Machine shops that load lathes, presses and packing lines by hand need a six-axis collaborative robot arm that works beside their people without a fence. These shops run the arm themselves and pay for its repairs. Their own fitter must be able to get a failed axis working again with the arm still on its stand. The arm must stop when it touches someone, hold its pose when power fails, and leave no loose cable to snag. An operator guides it by hand, records positions at the tool end, and reads its state from a light there.

The maker builds servo drives and light automation. Assembly is by hand at benches, and tooling is limited to one set per shape.

| Need | Target or limit |
|---|---|
| Volume | 1,500 arms a year |
| Payload | 10 kg, centre up to 100 mm off the tool face |
| Reach, shoulder axis to last wrist axis | 1,400 mm |
| Arm mass | at most 45 kg |
| Speed | 120°/s at base and shoulder, 180°/s elsewhere |
| Turn of every axis | at least 280° |
| Repeatability | ±0.1 mm |
| Supply from cabinet | 48 V DC, 430 W continuous |
| Surroundings | IP54, 5 to 40 °C |
| Gap between links at a joint | at most 1 mm |
| Contact with people | ISO/TS 15066 |
| Duty | 16 h a day for five years |
| Stand | four M8 bolts on a 170 mm circle |
| Tool face | ISO 9409-1-50-4-M6 |
| Tool socket | M12, eight pins: 24 V at 1.5 A, two digital inputs, two outputs, one analogue pair |

## Design

## Ten kilograms at full stretch

I divide the reach into 700 mm of upper arm, 586 mm of forearm and 114 mm of wrist. The tool face stands 106 mm off the last wrist joint's port axis, so a load centred 100 mm beyond it can lie hypot(114, 206) = 235 mm from wrist 1.

- Shoulder: 98 N × 1.52 m = 149 N m. The arm's own weight adds an estimated 146, giving 295 N m.
- Elbow: 98 N × 0.82 m = 80 N m, about 123 with own weight.
- Wrist 1: 98 N × 0.235 m = 23 N m, about 27 with own weight.

Every kilogram at the wrist costs the shoulder about 13 N m, so mass far out decides the joint sizes.

## Choices that shape the arm

| Question | Chosen | Rejected, and why |
|---|---|---|
| Elbow | forearm 143 mm to one side of the upper arm | both in one plane: at 140° of bend they still overlap 140 mm out from the elbow axis |
| Reducer | strain wave | planetary: one arcminute of backlash is 0.41 mm at 1.4 m |
| Joint sizes | three | elbow units in the wrist: at least 1.7 kg more in each of three joints, at least 66 N m more at the shoulder, which exceeds its motor |
| Drives | a board in each joint | drives in the cabinet: 18 phase, 12 brake and 36 encoder wires through a 17 mm bore, against six |
| Joint build | closed cartridge in a cast housing | bearings seated in the casting: the casting would have to centre the reducer, and a joint could not be run in alone |

The sideways forearm passes the upper arm's barrel with at least 38 mm between them.

## What each axis needs and gets

Rated torque is motor torque × ratio × 0.75. At the shoulder that is 3.6 × 120 × 0.75 = 324 N m.

| Axis | Static need, N m | Rated / peak, N m | Brake holds, N m |
|---|---|---|---|
| Base | none from weight | 324 / 459 | 480 |
| Shoulder | 295 | 324 / 459 | 480 |
| Elbow | 123 | 138 / 204 | 200 |
| Wrist 1 | 27 | 34 / 70 | 50 |
| Wrist 2 | 21 | 34 / 70 | 50 |
| Wrist 3 | 10, load 100 mm to one side | 34 / 70 | 50 |

The elbow's reducer would fail at the shoulder: its peak is 204 N m. The base takes the shoulder's unit because nearly the same tilting moment crosses its bearing, and one spare then serves both. Crossed rollers inside each reducer carry that moment; the supplier must confirm their rating.

## A joint that leaves the bench finished

Reducer, frameless motor, brake and two encoders form the cartridge. Turned pilots with 0.01 mm play on diameter centre the shaft bearings on the reducer. One encoder reads the motor and one the output.

The cartridge's output bolts to a neighbouring link. A T-shaped housing slides over it and is held by ten long screws from under the cap, so no screw shows at a seam. At the shoulder, 459 N m on a 55.5 mm radius is 8.3 kN; ten M5 screws at 7 kN and 0.15 friction hold 10.5 kN. The front shields take these threads, so they are steel in the three larger joints.

Links turn 0.5 mm apart. A greased lip ring closes each seam and a foam cord each cap. In the three larger joints, gap pads and an aluminium plate lead the power stage's heat to the housing, with an estimated rise of 30 K.

## Links between the joints

The upper arm is a 5 mm walled casting. Even the shoulder's full peak would stress its 108 mm waist to only about 12 MPa, where cast A356-T6 endures some 60 in fatigue. The elbow's screws sit inside it, 534 mm from the open end, so fitting them needs a long driver.

The forearm is an 88.9 mm tube bonded over two spigots. At the elbow's peak the bond sees M/(πr²L) = 204,000/(π × 41.7² × 28) = 1.3 MPa. A cross pin secures each end.

## Materials and processes

At 1,500 a year, permanent dies and plastic moulds are justified. Castings need draft, cores and stock on machined faces.

| Pieces | Material | Process |
|---|---|---|
| Base, housings, upper arm, forearm bend | A356 | gravity die cast, machined, painted |
| Forearm tube | 6061-T6 | sawn, ends bored, painted |
| Forearm end, tool base, tool flange | 6061-T6 | turned and milled; painted or anodised |
| Output flanges, motor cans | 6061-T6 | turned and drilled |
| Front shields | C45; 6061-T6 in the wrist | turned and drilled |
| Motor shafts | 42CrMo4 | turned, hardened at the reducer end, ground |
| Cable tubes | stainless 304 | turned from tube |
| Caps and their rings | PC-ABS | injection moulded |
| Collar, light ring | TPE, PC | injection moulded |
| Seam seals | NBR | compression moulded |
| Base cover, heat and cable plates | 5052-H32 | laser cut |
| Drive and tool boards | FR4 | machine placed |

Reducers, motors, brakes, encoders, bearings, shaft seals, sockets, buttons and fasteners are bought.

## Wires through turning joints

Two supply wires, two returns and a CAN pair enter at the base and run from board to board through the hollow joints; the last section, to the tool board, has one supply wire and one return. Ties on both sides of each joint make the wires twist instead of pull. The last joint has only 137 mm between ties: 175° / 0.137 m = 1,280° per metre. Wires lie loose in a braid there, so that each twists by itself. Slow fuses protect the thinner wires further out.

## Assembly and repair

Cartridges are built and run in first. Base, shoulder and upper arm then go together from the stand outward, and the forearm and wrist follow as bench-built groups. Wires are threaded as the links go together; boards and caps come last.

For repair, four screws free a cap. The board, encoder and brake come out from that end, once the through-wires' contacts are pulled from their plug. The arm must be propped before a brake is removed. A service cradle rated for 55 kg, the arm's permitted 45 and its load of 10, is to come with the arm, and to take the weight before housing screws are freed too. Freeing the housing screws gives access to a whole cartridge.

## Check against the brief

| Target | Verdict |
|---|---|
| 1,500 a year | suits the tooling chosen; not costed |
| 10 kg, 100 mm off the face | not yet shown for holding: 295 of 324 N m at the shoulder leaves 9%, while own weight and the 75% efficiency are estimates, to be replaced by weighed parts and the reducer's data before the motor is settled. Missed as a steady cycle at full stretch, since the reducer's mean limit is an estimated 281 N m. The shoulder needs a larger reducer, and so does the base if one spare is still to serve both. As 142 mm already fill the housing's 143 mm mouth, the joint must grow with it; its size, its weight and the room left over the foot's bolts have to be worked out |
| 1,400 mm reach | met: 700 + 586 + 114 |
| 45 kg | met with the present shoulder reducer: 40 kg; open until the weight of the larger one and its housing is known |
| 120 and 180°/s | met axis by axis: 2,400 rpm / 120 = 20 rpm is 120°/s and 3,000 rpm / 100 = 30 rpm is 180°/s, at about 37 of the 48 V; the 21 A supply peak rules out every loaded axis at once, and with people near the contact test sets the speed |
| 280° turn | met: 320° at the elbow, 350° elsewhere, in poses where the arm clears itself and the stand |
| ±0.1 mm | to be tested |
| 48 V, 430 W | met: about 9 A continuous, with the controller limiting the sum |
| IP54, 40 °C | to be tested; a bare base cover would rely on the stand's face, so liquid gasket seals it to the base |
| 1 mm gap | met as drawn: 0.5 mm between the faces and, with edges broken by 0.2 mm, 0.5 + 2 × 0.2 = 0.9 mm at the skin, where breaks of 0.4 mm would open it to 1.3 mm. The seam's tolerances are still to be added up against the 0.1 mm left |
| ISO/TS 15066 | missed until a safety-rated monitor holds speed and pressing force to what passes the contact test, itself still to be done: contact is sensed from motor current alone, and at full stretch 120°/s is 2.9 m/s, too fast to touch anyone. As each joint's two encoders share one reader and one board, the monitor's second channel has to be worked out, and so do the stopping times. The arm may go faster only while a scanner finds nobody who could come within reach before it has stopped |
| Five years at 16 h a day | to be tested, cable twist first; the life of the reducers' bearings at each joint's mean torque and speed has to be worked out against up to 16 × 365 × 5 = 29,200 h |
| Holding without power | met: every brake exceeds its static need |
| Repair on the stand | met for boards and encoders; brakes and cartridges need the service cradle, which is still to be designed, and for a cartridge the arm beyond that joint must come off. Can the buyer's shops work that way? |
| Stand, tool socket | met: four 9 mm holes for M8 on a 170 mm circle; an M12 socket whose eight pins carry the signals asked for and 2 A each, against 1.5 A |
| Tool face | met with four M6 threads on a 50 mm circle, a 31.5 mm recess and a 6 mm dowel hole, but eight screw heads notch the 63 mm rim |
| No loose cable | met beyond the base socket, where the cabinet's cable plugs in |
| Guiding by hand, recording, light | two buttons and eight lamps at the tool end; guiding force to be tested |

Three weak spots stay open. Travel is limited by the controller, without hard stops. The safety-rated monitor must also watch the output encoders, and cut the motors' power and close the brakes early enough for a joint to stop within its limit. The bond shuts in the forearm's wrist screws, so forearm and first wrist housing are one spare part. The elbow housing can only be unbolted through the length of the upper arm. I have still to ask whether the buyer's fitters can work with that spare and those screws; if not, both joints need screws within reach from outside.

Not yet in the model that follows, and holding up its release:

- monitor and scanner
- service cradle
- larger shoulder reducer and the joint round it

design.py (build123d, millimetres) builds the pieces and their assembly, and ends with product, the parts list, where each made piece names the folder of its shop programs. Its other words: bodies: what moves as one, the first standing still; joins: how the copies of a body hold; joints: a tree, each at 0 in the pose drawn; couples: gears, screws, belts and cables; order: each copy with the way it comes from, and how far; show: about six seconds of the product at work; stands: false if it is held, hung or bolted down; mounted: what a wall, door or bench holds; yearly: how many are made in a year; spec: the ratings, loads, sizes and flows of such a product; drives: what moves each axis; tools: tool points with their payload; unit: two parts of one bought reducer or screw; harnesses: wires and cables with their ends, holds and runs, cut to length; tolerances: datums, sizes and fits that matter, by piece. Part 1 of 3:

FILE: design.py
"""Each joint is a cartridge (reducer, motor, brake, two encoders) in one of three sizes. Its output is bolted to the
neighbouring link; its T-shaped housing slides over it and is screwed on from under the cap, so no screw shows at a seam.
A joint's pieces share one frame: z from the output seam toward the cap, x toward the housing's side port."""
from collections import namedtuple
from dataclasses import dataclass
from functools import cache
from math import cos, hypot, pi, radians, sin, sqrt, tan

from build123d import *


# ---------------------------------------------------------------- axes and pose
SHOULDER_HEIGHT, UPPER_ARM, FOREARM, WRIST_OFFSET, TOOL_DISTANCE = 180, 700, 586, 159, 106
SHOULDER_LEAN, ELBOW_BEND, WRIST_1_BEND, WRIST_2_TURN = 50, 110, 20, 90
TRAVEL, ELBOW_TRAVEL = 175, 160
PAYLOAD = 10

# ---------------------------------------------------------------- sizes used throughout
SEAM = 0.5  # gap between links that turn on each other
LEAD = 0.5  # lead-in chamfer
EDGE = 0.2  # break on the machined edges that a hand meets; two of them widen each seam
COVE = 2  # inside corners of castings
RUN_OUT = 0.1  # a cast blend lies so far off the faces that it joins
PLAY, LINK_PLAY = 0.04, 0.08  # off the diameter of a pilot: in a stiff turned seat; in a milled seat or a thin lip
CENTRE_PLAY, CENTRE_ZONE = 0.01, 0.022  # the fits that centre a wave generator in its reducer: off the diameter, and position (IT6)
RIM_PLAY = 1  # off the diameter of an output flange, which turns in the housing's mouth
BOND = 0.06  # glue line, on the diameter
FLAT_PLAY = 0.1  # off the width of a motor shaft's flats; in the wave generator, retaining compound fills it
NOSE_ANGLE, NOSE_BREAK = 30, 0.1  # a motor shaft's lead-in for the inner seal's lip, to ISO 6194-1; the break on its bore there
PILOT_HEIGHT, PILOT_DEPTH = 2.5, 3
GREASE_CORD = 1  # O-ring, squeezed 25%
GLAND_DEPTH, GLAND_WIDTH, LIP_BEND = 1.9, 2.15, 0.3  # the seam's lip ring, and how far the housing bends its lip
CLIP_T, CLIP_WALL, CLIP_GAP, CLIP_GROOVE, CLIP_DEPTH, CLIP_PLAY = 0.7, 2, 4, 0.8, 0.5, 0.05  # plain retaining rings
DISC_FLOAT, BRAKE_RIM, READER_SEAT = 0.5, 1.2, 1  # the brake disc's play each way; the pilots of brake and encoder reader
RING_PITCH, RING_PLAY, SHAFT_THREAD, TUBE_THREAD = 0.5, 0.02, 3.5, 2.5  # the code rings screw on over a pilot
SPLINE_COUNT = 16  # threads in a circular spline
SPONGE_CORD, SPONGE_FITTED = 1.5, 1  # soft enough for four screws and a plastic ring to squeeze all round
CAP_CEILING, GATE_FLAT = 1.5, 0.4  # a cap's inner face above its seat; the flat on its rim that keeps the gate's vestige off the housing
MARK_D, MARK_LENGTH = 1.587, 3  # zero notches at the seams
BOARD_T, SHEET_T, PLATE_T = 1.6, 1.21, 1.9
HEAT_T, HEAT_GAP, HEAT_ANGLE, GAP_PAD = 3.04, 2.96, 19, (8, 18)  # the plate that cools a power stage
POST_M, POST_HEIGHT, POST_ANGLE = 2.5, 8, 30
PLATE_POST_HEIGHT, TIE_POST_HEIGHT, TIE_POST_R = 7, 25, 16
READER_HEIGHT, READER_FOOT, BUSH_LENGTH = 5.5, 4.5, 10
STEM, GROMMET_WALL, GROMMET_LENGTH = 4, 0.6, 12
PEG, PEG_PITCH = 4.68, 4.7  # from a Micro-Fit socket's mouth to its peg; between the two pegs of an eight-way one
MR60_HEIGHT = 8.4  # the large motors' socket
BRAKE_SCREW_ANGLE, KEY_ANGLE, CAP_SCREW_ANGLE = 90, 90, 45
PORT_ANGLE, BORE_ANGLE, MOTOR_ANGLE, ENCODER_ANGLE, BRAKE_ANGLE = 0, 90, 180, 235, 305  # where each lead meets its board

Metric = namedtuple("Metric", "pitch clear head sink key")
METRIC = {2: Metric(0.4, 2.4, 3.8, 4.2, 1.5), 2.5: Metric(0.45, 2.9, 4.5, 4.8, 2), 3: Metric(0.5, 3.4, 5.5, 6, 2.5),
          4: Metric(0.7, 4.5, 7, 7.5, 3), 5: Metric(0.8, 5.5, 8.5, 9, 4), 6: Metric(1, 6.6, 10, 11, 5)}
POST_FLATS = {2.5: 4.5, 3: 5.5}
BUTTON_HEAD = {2.5: (4.7, 1.4, 1.5), 3: (5.7, 1.65, 2), 4: (7.6, 2.2, 2.5)}  # across, high, key

# Drive boards: diameter, centre hole, the radii of posts, notches, socket mouths and the tie, and where each half bridge lies and looks
Board = namedtuple("Board", "name d hole post_r notch_r power_r signal_r bore_r tie_r bridges")
ARM_BOARD = Board("Arm", 112, 20, 30, 50, 33, 42, 31.5, 11, (((-10.5, 19), 90), ((-29.5, 1), 180), ((-16, -14), 270)))
ELBOW_BOARD = Board("Elbow", 92, 20, 30, 39, 27, 34, 31.5, 11, ARM_BOARD.bridges)
WRIST_BOARD = Board("Wrist", 74, 15, 20, 31, 21.5, 26, 22.5, 6, (((-7.5, 15), 90), ((-22, 0), 180), ((-13, -10), 270)))

# The net on each pin of the sockets
BUS_PINS = ["+48V", "+48V", "CANH", "GND", "GND", "CANL"]
ONWARD_PINS = {ARM_BOARD: BUS_PINS,  # the named branches lie behind fuses, on eight-way sockets that the incoming plug doesn't fit
               ELBOW_BOARD: ["+48V_WRIST", "+48V_WRIST", None, "CANH", "GND", "GND", "GND", "CANL"],
               WRIST_BOARD: ["+48V", "+48V", "+48V_TOOL", "CANH", "GND", "GND", "GND", "CANL"]}
TOOL_BUS_PINS = ["+48V", "CANH", "GND", "CANL"]
MOTOR_PINS = ["PHASE_U", "PHASE_V", "PHASE_W"]
ENCODER_PINS = ["+3V3", "SCK", "MISO", "CS_MOTOR", "CS_OUTPUT", "GND"]
BRAKE_PINS = ["BRAKE_FEED", "BRAKE"]
TOOL_PINS = ["AI", "AO", "DI_0", "DI_1", "+24V_OUT", "DO_0", "DO_1", "GND"]


@dataclass(eq=False)
class Size:
    """One size of joint."""
    name: str
    d: float  # housing: barrel
    end: float  # from the seam to the cap's seat
    wall: float
    port_d: float
    port_x: float  # from the axis to the port's face
    port_z: float  # from the seam to the port's axis
    port_t: float
    blend: tuple  # radius in the crotch, and on the flanks
    mouth: float  # bore round the reducer
    deck_t: float  # the inner flange that carries the cartridge
    deck_bore: float
    ring_bore: float  # cap ring
    ring_h: float
    cap_circle: float
    cap_m: float
    cap_bore: float
    cap_land: float
    gear: int  # reducer: catalogue size
    ratio: int
    gear_d: float
    gear_h: float
    race_h: float
    cup_d: float
    cam_h: float
    recess_d: float
    spline_d: float
    spline_circle: float
    m: float  # structural screws
    count: int
    circle: float
    lengths: tuple  # output, spline, can and housing screws
    flange_t: float
    pilot: float
    can_d: float
    can_circle: float
    can_pilot: float  # how far the can enters the deck
    stator: tuple  # outside, bore, stack, end winding
    bearing: tuple  # name, bore, outside, width
    seal: tuple  # outside, width
    inner_seal: tuple  # bore, outside, width
    nose_lead: float  # off the diameter at the shaft's tip, to ISO 6194-1
    shaft_bore: float
    bush_d: float
    tube: tuple  # stock diameter, wall, turned ends
    brake: tuple  # outside, height, screw circle, screw, its length
    lead_hole: tuple  # diameter, radius
    board: Board
    torque: tuple  # motor, brake, joint rated, joint peak, N m
    amps: float  # rms in a phase, at the motor's torque
    brake_amps: float  # while it lifts
    speed: float
    grams: dict

    def __post_init__(self):
        self.r, self.journal = self.d / 2, self.bearing[1]
        self.room = self.r - self.wall
        self.z_shield = self.flange_t + self.gear_h
        self.z_cam = self.z_shield - 1 - self.cam_h
        self.z_front = self.z_shield + self.seal[1] + 1
        self.z_can = self.z_front + self.bearing[3]
        self.z_stack = self.z_can + 0.5 + self.stator[3]
        self.z_winding = self.z_stack + self.stator[2] + self.stator[3]
        self.z_rear = self.z_winding + self.m / 2
        self.z_brake = self.z_rear + self.bearing[3] + 3
        self.z_deck = self.z_brake - self.can_pilot
        self.z_hub = self.z_brake + 1.5 * self.m
        self.z_inner_seal = self.flange_t + 7
        self.z_reader = self.z_brake + self.brake[1]
        self.z_board = self.z_reader + READER_HEIGHT + POST_HEIGHT
        self.z_plate = self.z_board + BOARD_T + PLATE_POST_HEIGHT
        self.z_heat = self.z_board - HEAT_GAP - HEAT_T
        self.z_shaft_end, self.z_tube_end = self.z_reader - 1.5, self.z_reader + 3
        self.mouth_depth = self.flange_t + self.race_h + self.m + 2
        self.drive_d, self.flats = self.journal - 1, self.journal - 2.6
        self.can_lip = self.can_d - 3
        self.rotor_seat, self.encoder_seat = self.journal + 3, self.journal - 3
        self.tap_depth = 2 * self.m + 2.5  # takes the longest screw and the tap's lead
        self.cap_rebate, self.rebate_depth = self.cap_bore + 2 * self.cap_land, 2 + SPONGE_FITTED
        self.dowel_angle = 180 / self.count
        self.deck_root, self.deck_cove = 2 * self.m, self.m  # radii where the deck's rim and its faces meet the port's wall
        self.tie_spot = (self.cap_bore / 2 - 3.5, 2 + self.m / 2)


LARGE = Size("Large", d=148, end=179, wall=5, port_d=147.4, port_x=88, port_z=100, port_t=16, blend=(5, 60), mouth=143, deck_t=11, deck_bore=96,
             ring_bore=124, ring_h=4.5, cap_circle=137, cap_m=3, cap_bore=127, cap_land=2,
             gear=32, ratio=120, gear_d=142, gear_h=42, race_h=29, cup_d=82, cam_h=13, recess_d=116, spline_d=110, spline_circle=100,
             m=5, count=12, circle=132, lengths=(45, 20, 60, 80), flange_t=6, pilot=112, can_d=122, can_circle=111, can_pilot=7.5,
             stator=(100, 61, 38, 7), bearing=("6906", 30, 47, 9), seal=(40, 7), inner_seal=(25, 35, 6), nose_lead=2.5, shaft_bore=21.5, bush_d=23, tube=(20.637, 1.65, 20),
             brake=(86, 21, 76, 4, 20), lead_hole=(12.7, 46), board=ARM_BOARD, torque=(3.6, 4, 324, 459), amps=20, brake_amps=0.25, speed=120,
             grams=dict(flexspline=1480, spline=1180, cam=400, stator=1500, rotor=520, brake=630, disc=60, reader=22, motor_ring=22, output_ring=8, bush=8))
ELBOW = Size("Elbow", d=117, end=145, wall=4.5, port_d=114, port_x=68, port_z=83, port_t=12, blend=(4, 50), mouth=112, deck_t=8, deck_bore=72,
             ring_bore=93, ring_h=4, cap_circle=105, cap_m=3, cap_bore=95, cap_land=2,
             gear=25, ratio=100, gear_d=110, gear_h=34, race_h=22, cup_d=64, cam_h=10, recess_d=88, spline_d=85, spline_circle=77,
             m=4, count=12, circle=102, lengths=(35, 16, 45, 60), flange_t=5, pilot=86, can_d=94, can_circle=85, can_pilot=5.5,
             stator=(76, 45, 26, 6), bearing=("6805", 25, 37, 7), seal=(35, 6), inner_seal=(20, 28, 5), nose_lead=2, shaft_bore=16.5, bush_d=17, tube=(15.875, 1.65, 15),
             brake=(68, 15, 60, 3, 16), lead_hole=(12.7, 36), board=ELBOW_BOARD, torque=(1.85, 2, 138, 204), amps=13, brake_amps=0.2, speed=180,
             grams=dict(flexspline=680, spline=540, cam=180, stator=640, rotor=175, brake=275, disc=32, reader=22, motor_ring=15, output_ring=6, bush=4))
WRIST = Size("Wrist", d=89, end=111.5, wall=4, port_d=88.4, port_x=55, port_z=59, port_t=9, blend=(7, 40), mouth=83, deck_t=7, deck_bore=50,
             ring_bore=74, ring_h=3.5, cap_circle=83, cap_m=2, cap_bore=76, cap_land=1.5,
             gear=17, ratio=100, gear_d=80, gear_h=26, race_h=20, cup_d=43, cam_h=7, recess_d=62, spline_d=60, spline_circle=54,
             m=3, count=12, circle=74, lengths=(30, 12, 30, 45), flange_t=4, pilot=62, can_d=68, can_circle=60, can_pilot=1.5,
             stator=(52, 33, 12, 4.5), bearing=("6804", 20, 32, 7), seal=(28, 4), inner_seal=(17, 25, 5), nose_lead=2, shaft_bore=13.5, bush_d=14, tube=(12.7, 1.24, 12),
             brake=(46, 11.5, 39, 2.5, 12), lead_hole=(9.525, 25), board=WRIST_BOARD, torque=(0.45, 0.5, 34, 70), amps=3.2, brake_amps=0.125, speed=180,
             grams=dict(flexspline=290, spline=220, cam=55, stator=140, rotor=35, brake=90, disc=10, reader=10, motor_ring=8, output_ring=3, bush=3))
SIZES = [LARGE, LARGE, ELBOW, WRIST, WRIST, WRIST]
AXES = ["base", "shoulder", "elbow", "wrist 1", "wrist 2", "wrist 3"]

# Base: four M8 bolts on PCD 170
BASE_HEIGHT = SHOULDER_HEIGHT - LARGE.port_z
FOOT_D, FOOT_HEIGHT, FOOT_CIRCLE, FOOT_HOLE, POCKET_R, POCKET_ANGLE = 190, 18, 170, 9, 9, 40
FOOT_DOWEL, FOOT_DOWEL_ANGLE = 8, 9
BASE_DECK, BASE_BORE, HOLLOW_D, HOLLOW_TOP_D, BOSS_R, LAND_R = 17, 80, 168, 140, 23, 11
COVER_D, COVER_DEPTH, COVER_CIRCLE = 176, 4, 136
INLET_ANGLE, INLET_Z, INLET_R, INLET_WALL, INLET_M, INLET_PITCH, INLET_SEAT = 135, 42, 80, 10, 20, 1.5, 30
EARTH_SPOT, EARTH_WASHER = (-48, 0), 0.5
EARTH_Z = BASE_HEIGHT - BASE_DECK - EARTH_WASHER  # the ring terminal lies between washer and head, and its 0.8 is left out
DRAFT = 2

# Upper arm: (diameter, distance from the shoulder's port)
ARM_LENGTH = UPPER_ARM - LARGE.port_x - ELBOW.port_x
ARM_FLANGE_D, ARM_FLANGE_T, ARM_NECK, ARM_WALL = 142, 10, 117, 5
ARM_ROWS = [(120, 35.2), (109, 380), (112, 524)]
ARM_CIRCLE, ARM_PILOT, ARM_BORE, ARM_M, ARM_SCREW = 84, 69, 64, 5, 20  # inner flange at the elbow
SHOULDER_SEAT, ELBOW_SEAT = 122, 96  # where the machined seats of the screws' heads end
PAD_PLACES, PAD_LENGTH, PAD_WIDTH, PAD_RISE = [(117, 59), (395, 54.5)], 76, 22, 1.5
PAD_SPOTS = [(-20, 0), (0, 0), (20, 0)]  # threads through the wall, shut by sunk set screws with sealant
PAD_ANGLE, ARM_CLOCK = 180, 90  # the arm is fitted with its pads toward the forearm
LABEL_FROM, LABEL_TO, LABEL_WIDTH, LABEL_DEPTH = 322, 520, 66, 0.8  # on the far side
COLLAR_BAND, COLLAR_LENGTH, COLLAR_TOP = 17, 35, 124
COLLAR_GRIP = 1  # stretched so much over the arm's flange

# Forearm
TUBE_D, TUBE_WALL = 88.9, 3.175
BEND_REACH, BEND_WALL, BEND_FLANGE = 80, 4.5, 14
BEND_DROP = LARGE.port_x + LARGE.port_z - ELBOW.port_z - (WRIST_OFFSET - WRIST.port_x - WRIST.port_z)
TUBE_SEAT, TUBE_SEAT_DEPTH = 83.6, 29  # bored in both ends; it cleans up the widest stock tube
SPIGOT_D, SPIGOT_BORE, SPIGOT_LENGTH = TUBE_SEAT - 0.2, 72, TUBE_SEAT_DEPTH - 1  # bonded
TUBE_PIN, TUBE_PIN_LENGTH, TUBE_PIN_ANGLE = 5, 8, 165  # a cross pin clocks and secures each bond; on the far side
END_RIM, END_FLOOR = 3, 10
TUBE_LENGTH = FOREARM - BEND_REACH - WRIST.port_x - END_RIM

# Tool end; its face is ISO 9409-1-50-4-M6
TOOL_LENGTH = TOOL_DISTANCE - WRIST.port_z
TOOL_RIM, TOOL_BASE, TOOL_D, LIGHT_BORE, LIGHT_HEIGHT, LIGHT_BED = 8, 11, 80, 76, 5, 0.2
FACE_D, FACE_HEIGHT, FACE_CIRCLE, FACE_RECESS, FACE_DOWEL = 63, 6.5, 50, 31.5, 6
TOOL_CIRCLE, TOOL_SCREW, TOOL_SEAT = 68, 30, 35
TOOL_ROOM, TOOL_CEILING, TOOL_FLOOR, TOOL_BORE, WINDOW = 58, 34, 8, 20, 6.35
TOOL_BOARD_D, TOOL_BOARD_HOLE, TOOL_BOARD_CIRCLE, TOOL_BOARD_ANGLE, SPACER = 56, 10, 47, 22.5, 3
TOOL_TIE_R, TOOL_BUS_R, TOOL_BUS_ANGLE, TOOL_PLUG_R, BUTTON_PLUG_ANGLES = 10, 18.5, 67.5, 19, (172, 143)
BUTTON_Z, BUTTON_D, BUTTON_SEAT, BUTTON_M, BUTTON_PITCH = 26, 15.875, 37.5, 12, 0.75
BUTTON_ANGLES, SOCKET_ANGLE = (0, 270), 180


# ---------------------------------------------------------------- sketches and holes
def polar(r, angle):
    return r * cos(radians(angle)), r * sin(radians(angle))


def circle_of(d, count, start=0):
    return [polar(d / 2, start + 360 * k / count) for k in range(count)]


def half_section(outside, inside=None, rounded=(), radius=COVE):
    """The sketch that is revolved: (diameter, z) up the outside and up the inside, or the axis if it is solid."""
    inside = inside or [(0, outside[0][1]), (0, outside[-1][1])]
    with BuildSketch(Plane.XZ) as section:
        with BuildLine():
            Polyline([(d / 2, z) for d, z in outside + inside[::-1]], close=True)
        make_face()
        for d, z in rounded:
            fillet(section.vertices().sort_by_distance((d / 2, z))[0], radius)
    return section.sketch


def ring_section(outside, bore, z0, z1):
    return half_section([(outside, z0), (outside, z1)], [(bore, z0), (bore, z1)])


def two_flats(d, across, z):
    with BuildSketch(Plane.XY.offset(z)) as section:
        Circle(d / 2)
        Rectangle(across, d + 1, mode=Mode.INTERSECT)
    return section.sketch


def top(z):
    return Plane.XY.offset(z)


def under(z):
    return Plane((0, 0, z), (1, 0, 0), (0, 0, -1))


def side(angle, r, z):
    return Plane((*polar(r, angle), z), (0, 0, 1), (*polar(1, angle), 0))


def port_face(s):
    return side(0, s.port_x, s.port_z)


def flipped(spots):
    return [(x, -y) for x, y in spots]


# kind: drill, tap, ream, sink (flat-bottomed) or notch (open at one side); the face's normal points out of the metal
Holes = namedtuple("Holes", "name kind face spots d depth through pitch", defaults=(False, None))


def pitch_of(h):
    return h.pitch or METRIC[h.d].pitch


def pilot_of(h):
    """Diameter and depth of the drilled hole under a tap or reamer."""
    if h.kind == "tap":
        return round(h.d - pitch_of(h), 2 if h.d < 3 else 1), h.depth + (0 if h.through else 2 * pitch_of(h))
    return round(h.d - 0.2, 1), h.depth + (0 if h.through else 0.6)


def cut_holes(table):
    """Cuts a table of holes out of the part in hand."""
    for h in table:
        steps = [(h.d, h.depth)] + ([pilot_of(h)] if h.kind in ("tap", "ream") and not h.through else [])
        for d, depth in steps:
            with BuildSketch(h.face) as mouths:
                with Locations(*h.spots):
                    Circle(d / 2)
            extrude(mouths.sketch, amount=-depth, mode=Mode.SUBTRACT)


def dowel_seat(face, spots, d):
    return Holes("dowel seat", "ream", face, spots, d - 0.02, d + 2)


def dowel_hole(face, spots, d, depth, through=False):
    return Holes("dowel hole", "ream", face, spots, d + 0.03, depth, through)


def output_spots(s):
    return circle_of(s.circle, s.count)


def dowel_spot(s):
    return [polar(s.circle / 2, s.dowel_angle)]


def spline_spots(s):
    return circle_of(s.spline_circle, SPLINE_COUNT)


def can_spots(s):
    """Between the spline's screws, but for the four places beside the motor's leads and the tie post."""
    return [p for k, p in enumerate(circle_of(s.can_circle, SPLINE_COUNT, 180 / SPLINE_COUNT)) if k % 8 not in (0, 7)]


def keep_spots(s):
    """Two opposite screws hold the motor together until the housing is on."""
    return can_spots(s)[2::6]


def mount_spots(s):
    return [p for p in can_spots(s) if p not in keep_spots(s)]


def key_spot(s):
    return [polar(s.can_circle / 2, KEY_ANGLE)]


def cap_spots(s):
    return circle_of(s.cap_circle, 4, CAP_SCREW_ANGLE)


def brake_spots(s):
    return circle_of(s.brake[2], 3, BRAKE_SCREW_ANGLE)


def post_spots(b):
    return circle_of(2 * b.post_r, 3, POST_ANGLE)


def heat_spots(s):
    return [polar((s.deck_bore + s.cap_bore) / 4, MOTOR_ANGLE + angle) for angle in (-HEAT_ANGLE, HEAT_ANGLE)]


def keep_seat(s):
    return s.z_can + s.lengths[2] - (s.m + 3)


def brake_seat(s):
    return s.z_brake + s.brake[4] - (s.brake[3] + 2.5)


def cap_seat(s):
    return s.ring_h - 2.2


# ---------------------------------------------------------------- housings
def tee(s, over=6):
    """Barrel and side port, each `over` too long, joined by a rolling-ball blend that widens from the crotch to the flanks."""
    r, stations, across, ribs = s.port_d / 2, 64, 6, []
    for k in range(stations):
        t = pi / 2 + 2 * pi * k / stations
        t -= 0.35 * sin(2 * t)
        ball = s.blend[0] + (s.blend[1] - s.blend[0]) * cos(t) ** 4
        y, z = (r + ball) * cos(t), (r + ball) * sin(t)
        centre = Vector(sqrt((s.r + ball) ** 2 - y * y), y, s.port_z + z)
        off_barrel, off_port = Vector(centre.X, y, 0).normalized(), Vector(0, y, z).normalized()
        arc = [centre - (off_barrel * (across - i) + off_port * i).normalized() * ball for i in range(across + 1)]
        ribs.append(arc + [Vector(s.port_x + over, r * cos(t), s.port_z + r * sin(t))])
    rings = [Wire(Edge.make_spline(list(points), periodic=True, parameters=list(range(stations + 1)))) for points in zip(*ribs)]
    barrel = Solid.make_cylinder(s.r, s.end + 2 * over, Plane((0, 0, -over), (-1, 0, 0), (0, 0, 1)))
    mantle = barrel.faces().filter_by(GeomType.CYLINDER)[0].make_holes(rings[:1])
    blend, neck = Shell.make_loft(rings[:-1]), Shell.make_loft(rings[-2:], ruled=True)
    return Solid(Shell([mantle, *barrel.faces().filter_by(GeomType.PLANE), *blend.faces(), *neck.faces(), Face(rings[-1])])).fix()


def port_bore(s):
    return (ARM_PILOT if s is ELBOW else s.pilot) - 3


def port_hollow(s):
    return s.port_d - 2 * s.wall - 1


def deck_span(s):
    """The deck where it crosses the port. Its faces and its rim run into the port's wall on round roots"""
    r, rise = port_hollow(s) / 2 + RUN_OUT, s.z_deck - s.port_z
    with BuildSketch() as beside:
        Circle(r)
        with Locations((rise + s.deck_t / 2, 0)):
            Rectangle(s.deck_t + 2 * RUN_OUT, s.port_d, mode=Mode.SUBTRACT)
        fillet(beside.vertices(), s.deck_cove)
    with BuildPart() as span:
        with BuildSketch(side(0, 0, s.port_z)):
            Circle(s.port_d / 2)
            add(beside.sketch, mode=Mode.SUBTRACT)
        extrude(amount=s.port_x)
        with BuildSketch(top(s.port_z)) as beyond:
            Rectangle(s.port_x + 1, r + RUN_OUT, align=Align.MIN)
            Circle(hypot(s.room + 0.5, rise), mode=Mode.SUBTRACT)
            fillet(beyond.vertices().sort_by(Axis.X)[0], s.deck_root)
        revolve(axis=Axis((0, 0, s.port_z), (1, 0, 0)), mode=Mode.SUBTRACT)
    return span.part


def housing_room(s, stock=0, prints=8):
    """The cored hollow, with `stock` left on the faces that are machined"""
    room, deck, lip, z_top = 2 * s.room, s.deck_bore - 2 * stock, s.cap_bore - 2 * stock, s.z_deck + s.deck_t
    hollow, back, span = port_hollow(s), s.port_x - s.port_t, deck_span(s)
    coves = [(room, z_top), (room, s.end - 13)]
    below, above = [(room - 8, s.z_deck - stock), (room - 4, s.z_deck)], [(s.cap_bore - 5, z_top + stock), (s.cap_bore - 1, z_top)]
    with BuildPart() as core:
        with BuildSketch(side(0, 0, s.port_z)):
            Circle(hollow / 2)
        extrude(amount=back)
        fillet(core.edges().sort_by(Axis.X)[-1], s.m / 2)
        with BuildSketch(side(0, back, s.port_z)):
            Circle(port_bore(s) / 2)
        extrude(amount=s.port_t + prints)
        add(span, mode=Mode.SUBTRACT)
        Cylinder(s.room - COVE - 0.5, 2 * s.end, mode=Mode.SUBTRACT)
        revolve(half_section([(room, -prints), (room, s.z_deck - 2), *below[::-1], (deck, s.z_deck - stock), (deck, z_top + stock), *above,
                              *coves, (s.cap_bore, s.end - 9), (lip, s.end - 7), (lip, s.end + prints)], rounded=coves), Axis.Z)
    return core.part


def mouth_outline(s):
    return [(s.mouth + 1, SEAM), (s.mouth, SEAM + LEAD), (s.mouth, s.mouth_depth), (2 * s.room - 2, s.mouth_depth + 3)]


def rebate_outline(s):
    floor = s.end - s.rebate_depth
    return [(s.cap_bore, floor), (s.cap_rebate, floor), (s.cap_rebate, s.end - 0.3), (s.cap_rebate + 0.6, s.end)]


def deck_holes(s):
    deck = top(s.z_deck + s.deck_t)
    table = [Holes("cartridge screws", "drill", deck, mount_spots(s), METRIC[s.m].clear, s.deck_t, True),
             dowel_hole(deck, key_spot(s), 3, s.deck_t, True),
             Holes("tie post", "tap", deck, [s.tie_spot], POST_M, s.deck_t, True)]
    return table + ([] if s is WRIST else [Holes("heat pillars", "tap", deck, heat_spots(s), 3, s.deck_t, True)])


def housing_holes(s):
    port = port_face(s)
    circle, m = (ARM_CIRCLE, ARM_M) if s is ELBOW else (s.circle, s.m)
    depth, through = (s.port_t, True) if s is not LARGE else (s.tap_depth, False)
    return [Holes("cap screws", "tap", top(s.end), cap_spots(s), s.cap_m, 2 * s.cap_m + 2),
            Holes("port screws", "tap", port, circle_of(circle, s.count), m, depth, through),
            dowel_seat(port, [polar(circle / 2, s.dowel_angle)], m),
            Holes("zero mark", "notch", port, [polar(s.port_d / 2, 90 if s is WRIST else 0)], MARK_D, MARK_LENGTH),
            Holes("zero marks", "notch", under(SEAM), [polar(s.r, 90), polar(s.r, 180)], MARK_D, MARK_LENGTH)]


def lead_slot(s):
    """Middle of the round end of the slot that takes the motor's leads through the deck."""
    return polar(s.lead_hole[1] + 3, MOTOR_ANGLE)


def housing_blank(s, stock=0):
    with BuildPart() as blank:
        add(tee(s))
        split(bisect_by=top(SEAM - stock), keep=Keep.TOP)
        split(bisect_by=top(s.end + stock), keep=Keep.BOTTOM)
        split(bisect_by=port_face(s).offset(stock), keep=Keep.BOTTOM)
    return blank.part


def pilot_recess(face, d, depth=PILOT_DEPTH):
    """Cuts the seat for a neighbour's pilot, with its lead-in."""
    with Locations(face):
        Cylinder(d / 2, depth, align=(Align.CENTER, Align.CENTER, Align.MAX), mode=Mode.SUBTRACT)
        Cone(d / 2, d / 2 + LEAD, LEAD, align=(Align.CENTER, Align.CENTER, Align.MAX), mode=Mode.SUBTRACT)


def break_edge(face, d):
    """Chamfers the rim of a round end face."""
    revolve(face.location * half_section([(d + 2, -EDGE - 1), (d + 2, 1)], [(d - 2 * EDGE - 2, 1)]), Axis(face.origin, face.z_dir), mode=Mode.SUBTRACT)


def make_housing(s):
    blank, room = housing_blank(s), housing_room(s)
    with BuildPart() as housing:
        add(blank)
        add(room, mode=Mode.SUBTRACT)
        revolve(half_section(mouth_outline(s)), Axis.Z, mode=Mode.SUBTRACT)
        revolve(half_section([(s.deck_bore + 2 * LEAD, s.z_deck), (s.deck_bore, s.z_deck + LEAD)]), Axis.Z, mode=Mode.SUBTRACT)
        revolve(half_section(rebate_outline(s)[1:]), Axis.Z, mode=Mode.SUBTRACT)
        pilot_recess(port_face(s), port_bore(s) + 3)
        break_edge(under(SEAM), s.d)
        break_edge(port_face(s), s.port_d)
        with BuildSketch(top(s.z_deck)):
            SlotCenterPoint((lead_slot(s)[0] / 2, 0), lead_slot(s), s.lead_hole[0])
        extrude(amount=s.deck_t, mode=Mode.SUBTRACT)
        cut_holes(deck_holes(s) + housing_holes(s))
    return housing.part


def cap_outline(s):
    """A flat lid: its rim lies under the ring and on the foam cord, its skirt enters the housing."""
    skirt, rim, crown = s.cap_bore - 0.4, s.cap_rebate - 0.5, s.ring_bore - (0.4 if s is WRIST else 0.6)
    return ([(skirt - 0.6, -4), (skirt, -2), (rim, -2), (rim - 0.1, 0), (crown, 0), (crown - 0.2, s.ring_h - 0.4), (crown - 1, s.ring_h)],
            [(skirt - 3, -4), (crown - 0.8 * s.ring_h, -0.6), (crown - 0.8 * s.ring_h - 0.2, CAP_CEILING)])


def cap_hollow(s):
    """Its corner is rounded by half the wall"""
    inside = cap_outline(s)[1]
    return half_section(inside, rounded=inside[-1:], radius=(s.ring_h - CAP_CEILING) / 2)


def cap_gate(s):
    """The flat's distance from the axis, and the height of the mould's parting."""
    rim, z = cap_outline(s)[0][2]
    return rim / 2 - GATE_FLAT, z


def make_cap(s):
    with BuildPart() as cap:
        revolve(half_section(cap_outline(s)[0]), Axis.Z)
        revolve(cap_hollow(s), Axis.Z, mode=Mode.SUBTRACT)
        split(bisect_by=side(0, *cap_gate(s)), keep=Keep.BOTTOM)
    return cap.part


def make_cap_ring(s):
    crest = s.ring_bore + 0.45 * (s.d - s.ring_bore)
    with BuildPart() as ring:
        revolve(half_section([(s.d, 0), (s.d - 0.1, 2.2), (crest, s.ring_h)], [(s.ring_bore, 0), (s.ring_bore + 0.2, s.ring_h)]), Axis.Z)
        with Locations(top(s.ring_h)), Locations(*cap_spots(s)):
            CounterBoreHole(METRIC[s.cap_m].clear / 2, METRIC[s.cap_m].sink / 2, s.ring_h - cap_seat(s))
    return ring.part


# ---------------------------------------------------------------- made pieces of a cartridge
def gland(s):
    """The groove for the seam's seal: root diameter, from and to."""
    return s.mouth - 2 * GLAND_DEPTH, s.flange_t - 0.8 - GLAND_WIDTH, s.flange_t - 0.8


def seam_seal_outline(s):
    """A soft greased lip that looks out of the seam, and whose force holds the dry band on the groove's root. It is drawn as moulded."""
    root, tip = gland(s)[0], s.mouth + 2 * LIP_BEND
    return [(root + 1.7, 0), (root + 1.7, 1), (tip - 1.3, 0.2), (tip, 0.75), (root + 2.2, 2)], [(root, 0), (root, 2)]


def make_seam_seal(s):
    with BuildPart() as seal:
        revolve(half_section(*seam_seal_outline(s)), Axis.Z)
    return seal.part


def flange_outline(s):
    rim, pilot, spigot, t = s.mouth - RIM_PLAY, s.pilot - LINK_PLAY, s.recess_d - PLAY, s.flange_t
    (root, z0, z1), (_, seal, width) = gland(s), s.inner_seal
    seat, bore, hub, z_hub = s.tube[2] + BOND, s.tube[0] - 2 * s.tube[1], seal + 6, s.z_inner_seal + width + LEAD
    return ([(pilot - 1, -PILOT_HEIGHT), (pilot, LEAD - PILOT_HEIGHT), (pilot, 0), (rim, 0), (rim, z0), (root, z0), (root, z1),
             (rim, z1), (rim, t), (spigot, t), (spigot, t + 1), (spigot - 1, t + 1.5), (hub, t + 1.5), (hub, z_hub - LEAD), (hub - 1, z_hub)],
            [(bore + 8, -PILOT_HEIGHT), (bore + 2, -0.5), (bore, 1.5), (bore, 3), (seat, 3), (seat, s.z_inner_seal - LEAD), (seat + 1, s.z_inner_seal),
             (seal, s.z_inner_seal), (seal, z_hub - LEAD), (seal + 0.6, z_hub)])


def flange_holes(s):
    table = [Holes("output screws", "drill", under(0), output_spots(s), METRIC[s.m].clear, s.flange_t, True),
             dowel_hole(under(0), flipped(dowel_spot(s)), s.m, s.flange_t, True)]
    return table + ([] if s is WRIST else [Holes("tie post", "tap", under(-PILOT_HEIGHT), flipped([tie_post_spot(s)]), 3, 6)])


def tie_post_spot(s):
    return polar(TIE_POST_R, (INLET_ANGLE if s is LARGE else 0) + 18)


def make_output_flange(s):
    with BuildPart() as flange:
        revolve(half_section(*flange_outline(s)), Axis.Z)
        cut_holes(flange_holes(s))
    return flange.part


def tube_outline(s):
    stock, wall, end = s.tube
    bore, z0, z1, journal = stock - 2 * wall, 3, s.z_tube_end, end - PLAY
    return ([(end - 0.4, z0), (end, z0 + LEAD), (end, s.z_inner_seal + 1), (stock, s.z_inner_seal + 2),
             (stock, z1 - BUSH_LENGTH - 7), (journal, z1 - BUSH_LENGTH - 6), (journal, z1 - 0.3), (journal - 0.6, z1)], [(bore, z0), (bore, z1)])


def make_cable_tube(s):
    with BuildPart() as tube:
        revolve(half_section(*tube_outline(s)), Axis.Z)
    return tube.part


def shield_outline(s):
    z0, step, land, seal, seat = s.z_shield - 2.5, s.can_lip - CENTRE_PLAY, s.bearing[2] - s.bearing[3], s.seal[0], s.bearing[2]
    collar, z1 = seat + s.m, s.z_can + 2
    return ([(s.can_d - 1, z0), (s.can_d, z0 + LEAD), (s.can_d, s.z_can - 2.5), (step, s.z_can - 2.5), (step, s.z_can - 0.3), (step - 0.6, s.z_can), (collar, s.z_can), (collar, z1)],
            [(s.spline_d + 1, z0), (s.spline_d, z0 + LEAD), (s.spline_d, s.z_shield), (seal + 1, s.z_shield), (seal, s.z_shield + LEAD), (seal, s.z_front - 1),
             (land, s.z_front - 1), (land, s.z_front), (seat, s.z_front), (seat, z1 - 0.3), (seat + 0.6, z1)])


def shield_groove(s):
    """The front bearing locates the shaft both ways, by a retaining ring at each of its rings. Root diameter, from and to."""
    z = s.z_can + CLIP_T + CLIP_PLAY
    return s.bearing[2] + 2 * CLIP_DEPTH, z - CLIP_GROOVE, z


def shaft_groove(s):
    z = s.z_front - CLIP_T - CLIP_PLAY
    return s.journal - 2 * CLIP_DEPTH, z, z + CLIP_GROOVE


def shield_holes(s):
    face, thick = top(s.z_can), s.z_can - s.z_shield
    return [Holes("spline screws", "drill", face, spline_spots(s), METRIC[s.m].clear, thick, True),
            Holes("spline screw heads", "sink", face, spline_spots(s), METRIC[s.m].sink, thick - 2 * s.m),
            Holes("cartridge screws", "tap", face, can_spots(s), s.m, s.tap_depth)]


def make_front_shield(s):
    root, z0, z1 = shield_groove(s)
    with BuildPart() as shield:
        revolve(half_section(*shield_outline(s)), Axis.Z)
        revolve(half_section([(root, z0), (root, z1)]), Axis.Z, mode=Mode.SUBTRACT)
        cut_holes(shield_holes(s))
    return shield.part


def brake_pilot(s):
    d, z = s.brake[0] + PLAY, s.z_brake + BRAKE_RIM
    return [(d, s.z_brake), (d, z - 0.3), (d + 0.6, z)]


def can_outline(s):
    lip, bore, seat, spigot, shoulder = s.can_lip, s.stator[0] + BOND, s.bearing[2], s.deck_bore - LINK_PLAY, s.z_stack + s.stator[2]
    land, z0, z1, floor = seat - s.bearing[3], s.z_can - 2, s.z_brake + BRAKE_RIM, s.z_rear + s.bearing[3] + 1
    return ([(s.can_d, z0), (s.can_d, s.z_deck - LEAD), (s.can_d - 1, s.z_deck), (spigot, s.z_deck), (spigot, z1 - 0.3), (spigot - 0.6, z1)],
            [(lip + 0.6, z0), (lip, z0 + 0.3), (lip, s.z_can), (bore + 1, s.z_can), (bore, s.z_can + LEAD), (bore, shoulder), (bore - 2, shoulder), (bore - 2, s.z_rear),
             (seat + 1, s.z_rear), (seat, s.z_rear + LEAD), (seat, floor), (land, floor), (land, s.z_brake), *brake_pilot(s)])


def can_holes(s):
    shoulder, back = top(s.z_deck), top(s.z_brake)
    return [Holes("cartridge screws", "drill", shoulder, can_spots(s), METRIC[s.m].clear, s.z_deck - s.z_can, True),
            Holes("can screw heads", "sink", shoulder, keep_spots(s), METRIC[s.m].sink, s.z_deck - keep_seat(s)),
            dowel_seat(shoulder, key_spot(s), 3),
            Holes("brake screws", "tap", back, brake_spots(s), s.brake[3], s.brake[3] + 4.5),
            Holes("motor leads", "notch", back.offset(BRAKE_RIM), [polar(s.lead_hole[1], MOTOR_ANGLE)], s.lead_hole[0], s.z_brake + BRAKE_RIM - s.z_winding)]


def make_motor_can(s):
    with BuildPart() as can:
        revolve(half_section(*can_outline(s)), Axis.Z)
        cut_holes(can_holes(s))
    return can.part


def shaft_outline(s):
    drive, journal, seat, tip = s.drive_d - PLAY, s.journal + 0.01, s.rotor_seat - BOND, s.encoder_seat - RING_PLAY  # journals k5
    nose, cam, z0, z1, z2, end = s.inner_seal[0], s.drive_d - CENTRE_PLAY, s.z_inner_seal + 0.7, s.z_cam + s.cam_h, s.z_brake, s.z_shaft_end
    z_track = z0 + s.nose_lead / 2 / tan(radians(NOSE_ANGLE))
    return ([(nose - s.nose_lead, z0), (nose, z_track), (nose, s.z_cam), (cam - 1, s.z_cam), (cam, s.z_cam + LEAD), (cam, z1), (journal - 0.4, z1), (journal, z1 + LEAD),
             (journal, s.z_can), (seat, s.z_can), (seat, s.z_stack - 3), (seat + 4, s.z_stack - 2), (seat + 4, s.z_stack), (seat, s.z_stack),
             (seat, s.z_rear - 0.3), (seat - 0.6, s.z_rear), (journal, s.z_rear), (journal, z2 - LEAD), (journal - 0.4, z2), (drive, z2),
             (drive, s.z_hub - 0.3), (drive - 0.6, s.z_hub), (tip, s.z_hub), (tip, end - 0.3), (tip - 0.6, end)],
            [(s.shaft_bore + 2 * NOSE_BREAK, z0), (s.shaft_bore, z0 + NOSE_BREAK), (s.shaft_bore, end - BUSH_LENGTH), (s.bush_d, end - BUSH_LENGTH), (s.bush_d, end - 0.3), (s.bush_d + 0.6, end)])


def shaft_flats(s):
    """From and to: they drive the wave generator and the brake disc."""
    return [(s.z_cam, s.z_cam + s.cam_h), (s.z_brake, s.z_hub)]


def make_motor_shaft(s):
    with BuildPart() as shaft:
        revolve(half_section(*shaft_outline(s)), Axis.Z)
        revolve(ring_section(s.rotor_seat, *shaft_groove(s)), Axis.Z, mode=Mode.SUBTRACT)
        for z0, z1 in shaft_flats(s):
            with BuildSketch(top(z0)):
                with PolarLocations((s.flats - FLAT_PLAY) / 2, 2):
                    Rectangle(3, s.journal, align=(Align.MIN, Align.CENTER))
            extrude(amount=z1 - z0, mode=Mode.SUBTRACT)
    return shaft.part


def cable_plate_sketch(b):
    """A T that bridges the board. The wires that come up the cable tube are tied under its stem."""
    with BuildSketch() as plate:
        with Locations((0, b.post_r / 2)):
            with Locations((0, 0.5)):
                Rectangle(2 * post_spots(b)[0][0], 5)
            Rectangle(STEM, 1.5 * b.post_r, align=(Align.CENTER, Align.MAX))
        with Locations(*post_spots(b)):
            Circle(3.2)
            Circle(METRIC[POST_M].clear / 2, mode=Mode.SUBTRACT)
    return plate.sketch


def make_cable_plate(b):
    with BuildPart() as plate:
        extrude(cable_plate_sketch(b), amount=PLATE_T)
    return plate.part


def make_edge_grommet():
    """A length of U-shaped rubber on the plate's stem, between the metal and the wires."""
    with BuildPart() as grommet:
        with BuildSketch(Plane.XZ), Locations((STEM / 2, PLATE_T / 2)):
            Rectangle(STEM + GROMMET_WALL, PLATE_T + 2 * GROMMET_WALL, align=(Align.MAX, Align.CENTER))
            Rectangle(STEM, PLATE_T, align=(Align.MAX, Align.CENTER), mode=Mode.SUBTRACT)
        extrude(amount=GROMMET_LENGTH)
    return grommet.part


def pad_places(s):
    """A gap pad lies under the transistors and the shunt of each half bridge."""
    return [Pos(*spot, s.z_heat + HEAT_T) * Rot(0, 0, angle) * Pos(1, 2) for spot, angle in s.board.bridges]


def pillar_d(s):
    return 2 * s.m + 2


def make_heat_plate(s):
    """It takes the power stage's heat from the gap pads to two pillars on the housing's deck."""
    b, (x, y), edge = s.board, heat_spots(s)[0], pillar_d(s) / 2
    with BuildPart() as plate:
        with BuildSketch() as outline:
            Polygon((-3, -19.5), (-3, 25), (-30, 25), (x - edge, y + edge), (x - edge, -y - edge), (-30, -19.5), align=None)
            fillet(outline.vertices().group_by(Axis.X)[0], edge)
            Circle(b.hole / 2 + 1, mode=Mode.SUBTRACT)
            with Locations(polar(b.notch_r + 6, MOTOR_ANGLE)):
                RectangleRounded(24, 14, 3, mode=Mode.SUBTRACT)
            with Locations(post_spots(b)[1]):
                Circle(3.2, mode=Mode.SUBTRACT)
            with Locations(*heat_spots(s)):
                Circle(METRIC[3].clear / 2, mode=Mode.SUBTRACT)
        extrude(amount=HEAT_T)
    return plate.part


def make_gap_pad():
    with BuildPart() as pad:
        Box(*GAP_PAD, HEAT_GAP, align=(Align.CENTER, Align.CENTER, Align.MIN))
    return pad.part


def make_drive_board(b):
    with BuildPart() as board:
        with BuildSketch():
            Circle(b.d / 2)
            Circle(b.hole / 2, mode=Mode.SUBTRACT)
            for angle in (PORT_ANGLE, MOTOR_ANGLE, ENCODER_ANGLE, BRAKE_ANGLE):
                with Locations(polar(b.notch_r + 10, angle)):
                    RectangleRounded(20, 10, 2, rotation=angle, mode=Mode.SUBTRACT)
            with Locations(*post_spots(b)):
                Circle(1.35, mode=Mode.SUBTRACT)
            (x, y), pegs = polar(b.bore_r + PEG, BORE_ANGLE), [polar(b.power_r - PEG, PORT_ANGLE)]
            pegs += [(x, y)] if b is ARM_BOARD else [(x - PEG_PITCH / 2, y), (x + PEG_PITCH / 2, y)]
            pegs += [polar(b.power_r - PEG, MOTOR_ANGLE)] if b is WRIST_BOARD else []
            with Locations(*pegs):
                Circle(1.5, mode=Mode.SUBTRACT)
        extrude(amount=BOARD_T)
    return board.part


# ---------------------------------------------------------------- base
def inlet_face():
    return side(INLET_ANGLE, INLET_R, INLET_Z)


def foot_dowels():
    return circle_of(FOOT_CIRCLE, 2, FOOT_DOWEL_ANGLE)


def base_holes():
    deck = top(BASE_HEIGHT)
    return [Holes("output screws", "tap", deck, output_spots(LARGE), LARGE.m, LARGE.tap_depth), dowel_seat(deck, dowel_spot(LARGE), LARGE.m),
            Holes("foot bolts", "drill", under(0), circle_of(FOOT_CIRCLE, 4), FOOT_HOLE, FOOT_HEIGHT, True),
            Holes("foot dowels", "ream", under(0), flipped(foot_dowels()), FOOT_DOWEL, 10),
            Holes("cover screws", "tap", under(COVER_DEPTH), circle_of(COVER_CIRCLE, 4), 3, 8),
            Holes("earth screw", "tap", top(BASE_HEIGHT - PILOT_DEPTH), [EARTH_SPOT], 4, BASE_DECK - PILOT_DEPTH, True),
            Holes("socket", "tap", inlet_face(), [(0, 0)], INLET_M, INLET_WALL + 3, True, INLET_PITCH),
            Holes("zero mark", "notch", deck, [polar(LARGE.r, 90)], MARK_D, 2)]


def pocket_sketch(z):
    """A V with a round root that clears a foot bolt's ISO 7089 washer."""
    r = POCKET_R + (z - FOOT_HEIGHT) * tan(radians(1))
    tip = FOOT_CIRCLE / 2 - r / sin(radians(POCKET_ANGLE))
    x, y = polar(60, POCKET_ANGLE)
    with BuildSketch(top(z)) as pocket:
        Polygon((tip, 0), (tip + x, -y), (tip + x, y), align=None)
        fillet(pocket.vertices().sort_by(Axis.X)[0], r)
    return pocket.sketch


def base_hollow(stock=0):
    """The room under the deck and the rebate for the cover, between the bolts' bosses"""
    ceiling, lean, low = BASE_HEIGHT - BASE_DECK, tan(radians(DRAFT)), (Align.CENTER, Align.CENTER, Align.MIN)
    with BuildPart() as hollow:
        revolve(half_section([(COVER_D + 0.2 * (COVER_DEPTH + stock), -stock), (COVER_D, COVER_DEPTH), (HOLLOW_D, COVER_DEPTH), (HOLLOW_D - 2, FOOT_HEIGHT + 6),
                              (HOLLOW_TOP_D, ceiling - 3), (HOLLOW_TOP_D - 8, ceiling)]), Axis.Z)
        for spots, r in ((circle_of(FOOT_CIRCLE, 4), LAND_R), (foot_dowels(), FOOT_DOWEL)):
            with Locations(top(-stock)), Locations(*spots):
                Cone(r - 0.1 * (COVER_DEPTH + stock), r, COVER_DEPTH + stock, align=low, mode=Mode.SUBTRACT)
        with Locations(top(COVER_DEPTH)):
            with Locations(*circle_of(FOOT_CIRCLE, 4)):
                Cone(BOSS_R, BOSS_R + ceiling * lean, ceiling, align=low, mode=Mode.SUBTRACT)
            with Locations(polar(INLET_R - INLET_WALL + 40, INLET_ANGLE)):
                Cone(40, 40 + ceiling * lean, ceiling, align=low, mode=Mode.SUBTRACT)
    return hollow.part


def base_blank(stock=0):
    with BuildPart() as blank:
        revolve(half_section([(FOOT_D + stock / FOOT_HEIGHT, -stock), (FOOT_D - 1, FOOT_HEIGHT), (FOOT_D - 3, FOOT_HEIGHT + 2), (LARGE.d + 0.6, BASE_HEIGHT - 2),
                              (LARGE.d - 0.3 * stock, BASE_HEIGHT + stock)]), Axis.Z)
        pocket = loft([pocket_sketch(FOOT_HEIGHT), pocket_sketch(BASE_HEIGHT)], mode=Mode.PRIVATE)
        with PolarLocations(0, 4):
            add(pocket, mode=Mode.SUBTRACT)
        revolve(half_section([(BASE_BORE, BASE_HEIGHT - BASE_DECK), (BASE_BORE + 0.1 * (BASE_DECK + stock), BASE_HEIGHT + stock)]), Axis.Z, mode=Mode.SUBTRACT)
    return blank.part


def make_base():
    blank, hollow = base_blank(), base_hollow()
    with BuildPart() as base:
        add(blank)
        add(hollow, mode=Mode.SUBTRACT)
        pilot_recess(top(BASE_HEIGHT), LARGE.pilot)
        break_edge(under(0), FOOT_D)
        break_edge(top(BASE_HEIGHT), LARGE.d)
        with BuildSketch(inlet_face()):
            Circle(INLET_SEAT / 2)
        extrude(amount=20, mode=Mode.SUBTRACT)
        cut_holes(base_holes())
    return base.part


def make_base_cover():
    with BuildPart() as cover:
        with BuildSketch():
            Circle(COVER_D / 2 - 0.6)
            with Locations(*circle_of(FOOT_CIRCLE, 4)):
                Circle(LAND_R + 0.6, mode=Mode.SUBTRACT)
            with Locations(*foot_dowels()):
                Circle(FOOT_DOWEL + 0.6, mode=Mode.SUBTRACT)
            with Locations(*circle_of(COVER_CIRCLE, 4)):
                Circle(METRIC[3].clear / 2, mode=Mode.SUBTRACT)
        extrude(amount=SHEET_T)
    return cover.part


# ---------------------------------------------------------------- upper arm
def arm_section(inset, start, finish):
    """Half section along the arm's waisted outline, `inset` under the skin; start and finish are (diameter, z) at its ends."""
    curve = [(d / 2 - inset, z) for d, z in ARM_ROWS]
    with BuildSketch(Plane.YZ) as section:
        with BuildLine():
            taper = Line(curve[:2])
            TangentArc(curve[1:], tangent=taper % 1)
            Polyline(curve[-1], *[(d / 2, z) for d, z in finish], (0, finish[-1][1]), (0, start[0][1]), *[(d / 2, z) for d, z in start], curve[0])
        make_face()
    return section.sketch


def arm_room(stock=0, prints=10):
    bore, floor, neck = ARM_ROWS[0][0] - 2 * ARM_WALL, ARM_LENGTH - ARM_FLANGE_T, ARM_ROWS[-1][0] - 2 * ARM_WALL
    with BuildPart() as core:
        revolve(arm_section(ARM_WALL, [(bore - 4, -prints), (bore - 4, COLLAR_LENGTH - 1)],
                            [(neck, floor - 3), (ELBOW_SEAT, floor), (ELBOW_SEAT - 3, floor - stock), (ARM_BORE, floor - stock), (ARM_BORE, ARM_LENGTH + prints)]), Axis.Z)
    return core.part

def arm_pad(z, r):
    """A pad for a dress-pack clamp; its top falls away from the die's parting by one degree."""
    with BuildPart() as pad:
        for rise, grow in ((-4, 14), (PAD_RISE, 0)):
            with BuildSketch(side(PAD_ANGLE, r + rise, z)):
                RectangleRounded(PAD_LENGTH + 2 * grow, PAD_WIDTH + grow, 3 + grow / 4)
        loft()
        for angle in (-1, 1):
            split(bisect_by=side(PAD_ANGLE + angle, r + PAD_RISE - 0.1, z), keep=Keep.BOTTOM)
    return pad.part


def arm_blank(stock=0):
    over = stock + PILOT_HEIGHT if stock else 0
    start = [(ARM_FLANGE_D, -over), (ARM_FLANGE_D, ARM_FLANGE_T + stock), (SHOULDER_SEAT, ARM_FLANGE_T + stock), (SHOULDER_SEAT, ARM_FLANGE_T + 2),
             (ARM_NECK, ARM_FLANGE_T + 6), (ARM_NECK, COLLAR_LENGTH)]
    finish = [(ELBOW.port_d, ARM_LENGTH - 2), (ELBOW.port_d, ARM_LENGTH + over)]
    pads = [arm_pad(z, r) for z, r in PAD_PLACES]
    with BuildPart() as field:  # the shallow field for the type label
        for y, grow in ((30, 0), (70, 8)):
            with BuildSketch(side(90, y, (LABEL_FROM + LABEL_TO) / 2)):
                RectangleRounded(LABEL_TO - LABEL_FROM - 8 + grow, LABEL_WIDTH + grow, 6 + grow / 2)
        loft()
        revolve(arm_section(LABEL_DEPTH, start, finish), Axis.Z, mode=Mode.SUBTRACT)
    with BuildPart() as blank:
        revolve(arm_section(0, start, finish), Axis.Z)
        add(field.part, mode=Mode.SUBTRACT)
        add(pads)
    return blank.part


def pad_faces():
    return [side(PAD_ANGLE, r + PAD_RISE, z) for z, r in PAD_PLACES]


def arm_pilots():
    """Each end's face, and the pilot on it."""
    return [(under(0), LARGE.pilot - LINK_PLAY), (top(ARM_LENGTH), ARM_PILOT - LINK_PLAY)]


def arm_holes():
    foot, head, clear = under(0), top(ARM_LENGTH), METRIC[ARM_M].clear
    return [Holes("shoulder screws", "drill", foot, output_spots(LARGE), clear, ARM_FLANGE_T, True),
            dowel_hole(foot, flipped([polar(LARGE.circle / 2, LARGE.dowel_angle - ARM_CLOCK)]), ARM_M, ARM_FLANGE_T, True),
            Holes("elbow screws", "drill", head, circle_of(ARM_CIRCLE, ELBOW.count), clear, ARM_FLANGE_T, True),
            dowel_hole(head, flipped([polar(ARM_CIRCLE / 2, ELBOW.dowel_angle + ARM_CLOCK)]), ARM_M, ARM_FLANGE_T, True)]


def pad_holes():
    return [Holes("clamp threads", "tap", face, PAD_SPOTS, 4, 8, True) for face in pad_faces()]


def make_upper_arm():
    blank, room = arm_blank(), arm_room()
    with BuildPart() as arm:
        add(blank)
        for face, d in arm_pilots():
            revolve(face.location * half_section([(d, 0), (d, PILOT_HEIGHT - LEAD), (d - 2 * LEAD, PILOT_HEIGHT)]), Axis.Z)
        add(room, mode=Mode.SUBTRACT)
        cut_holes(arm_holes() + pad_holes())
    return arm.part


def collar_outline():
    """It is drawn down the arm over the flange's screws, until it grips the flange and its lip closes on the neck."""
    lip, grip = ARM_NECK - 0.3, ARM_FLANGE_D - COLLAR_GRIP
    return ([(LARGE.d, 0), (LARGE.d - 0.6, COLLAR_BAND), (COLLAR_TOP, COLLAR_LENGTH)],
            [(ARM_FLANGE_D + 1, 0), (grip + 0.1, 2), (grip - 0.2, COLLAR_BAND - 0.5), (lip, COLLAR_LENGTH - 2.5), (lip - 0.1, COLLAR_LENGTH)])


def make_collar():
    with BuildPart() as collar:
        revolve(half_section(*collar_outline()), Axis.Z)
    return collar.part


# ---------------------------------------------------------------- forearm
def bend_section(angle, inset=0):
    """A round section of the forearm's elbow, from the joint's face (0) to the tube's (90)."""
    c, n = polar(1, angle)
    inner = Vector(BEND_REACH - (BEND_REACH - ELBOW.r) * c, 0, -(BEND_DROP - TUBE_D / 2) * n)
    outer = Vector(BEND_REACH - (BEND_REACH + ELBOW.r) * c, 0, -(BEND_DROP + TUBE_D / 2) * n)
    with BuildSketch(Plane((inner + outer) / 2, inner - outer, (inner - outer).cross(Vector(0, -1, 0)))) as section:
        Circle((inner - outer).length / 2 - inset)
    return section.sketch


def tube_face():
    return side(0, BEND_REACH, -BEND_DROP)


def bend_room(prints=1):
    thick = (TUBE_D - SPIGOT_BORE) / 2
    with BuildPart() as core:
        loft([bend_section(angle, BEND_WALL + (thick - BEND_WALL) * (angle / 90) ** 6) for angle in range(0, 91, 15)])
        with Locations(top(-BEND_FLANGE)):
            Cylinder(BEND_REACH, BEND_FLANGE + 1, align=(Align.CENTER, Align.CENTER, Align.MIN), mode=Mode.SUBTRACT)
            Cylinder((ELBOW.pilot - 3) / 2, BEND_FLANGE + prints, align=(Align.CENTER, Align.CENTER, Align.MIN))
        extrude(bend_section(90, thick), amount=SPIGOT_LENGTH + prints)
    return core.part


def bend_blank(stock=0):
    with BuildPart() as blank:
        loft([bend_section(angle) for angle in range(0, 91, 15)])
        if stock:
            extrude(bend_section(0), amount=-stock)
            extrude(bend_section(90), amount=stock)
        with BuildSketch(tube_face()):
            Circle(SPIGOT_D / 2 + stock)
        extrude(amount=SPIGOT_LENGTH + stock)
    return blank.part


def pin_face(z=SPIGOT_LENGTH / 2, angle=TUBE_PIN_ANGLE):
    """Where a cross pin enters the tube."""
    return side(angle, TUBE_D / 2, z)


def pin_faces():
    return [pin_face(), pin_face(TUBE_LENGTH - SPIGOT_LENGTH / 2)]


def pin_seat(face):
    return [Holes("cross pin", "ream", face.offset((SPIGOT_D - TUBE_D) / 2), [(0, 0)], TUBE_PIN - 0.02, 6.5, True)]


def bend_pin_seat():
    return pin_seat(Plane(tube_face().location * pin_face().location))


def end_pin_seat():
    return pin_seat(pin_face(END_RIM + SPIGOT_LENGTH / 2, 180 - TUBE_PIN_ANGLE))


def tube_holes():
    return [dowel_hole(face, [(0, 0)], TUBE_PIN, TUBE_WALL, True) for face in pin_faces()]


def bend_holes():
    return [Holes("output screws", "tap", top(0), output_spots(ELBOW), ELBOW.m, ELBOW.tap_depth), dowel_seat(top(0), dowel_spot(ELBOW), ELBOW.m),
            Holes("zero mark", "notch", top(0), [(ELBOW.r, 0)], MARK_D, MARK_LENGTH)]


def make_forearm_bend():
    blank, room = bend_blank(), bend_room()
    with BuildPart() as bend:
        add(blank)
        chamfer(bend.edges().sort_by(Axis.X)[-1], 1)
        add(room, mode=Mode.SUBTRACT)
        pilot_recess(top(0), ELBOW.pilot)
        break_edge(top(0), ELBOW.d)
        cut_holes(bend_holes() + bend_pin_seat())
    return bend.part


def make_forearm_tube():
    with BuildPart() as tube:
        with BuildSketch():
            Circle(TUBE_D / 2)
            Circle(TUBE_D / 2 - TUBE_WALL, mode=Mode.SUBTRACT)
        extrude(amount=TUBE_LENGTH)
        for face in (under(0), top(TUBE_LENGTH)):
            pilot_recess(face, TUBE_SEAT, TUBE_SEAT_DEPTH)
        cut_holes(tube_holes())
    return tube.part


def end_outline():
    pilot, tip, bore = WRIST.pilot - LINK_PLAY, END_RIM + SPIGOT_LENGTH, WRIST.pilot - 8
    return ([(pilot - 1, -PILOT_HEIGHT), (pilot, LEAD - PILOT_HEIGHT), (pilot, 0), (WRIST.port_d, 0), (WRIST.port_d, END_RIM), (SPIGOT_D, END_RIM), (SPIGOT_D, tip - LEAD), (SPIGOT_D - 1, tip)],
            [(bore + 1, -PILOT_HEIGHT), (bore, LEAD - PILOT_HEIGHT), (bore, END_FLOOR), (SPIGOT_BORE, END_FLOOR), (SPIGOT_BORE, tip)])


def end_holes():
    tip = END_RIM + SPIGOT_LENGTH
    return [Holes("screw heads", "notch", top(tip), output_spots(WRIST), 6.35, tip - END_FLOOR),
            Holes("wrist screws", "drill", under(0), output_spots(WRIST), METRIC[WRIST.m].clear, END_FLOOR, True),
            dowel_hole(under(0), flipped(dowel_spot(WRIST)), WRIST.m, 6)]


def make_forearm_end():
    with BuildPart() as end:
        revolve(half_section(*end_outline()), Axis.Z)
        cut_holes(end_holes() + end_pin_seat())
    return end.part


# ---------------------------------------------------------------- tool end: z runs from the last seam to the tool face
def tool_spots():
    return circle_of(TOOL_CIRCLE, 8, 22.5)


def tool_dowel():
    return [polar(TOOL_CIRCLE / 2, 180 + 12)]


def tool_board_spots():
    return circle_of(TOOL_BOARD_CIRCLE, 4, TOOL_BOARD_ANGLE)
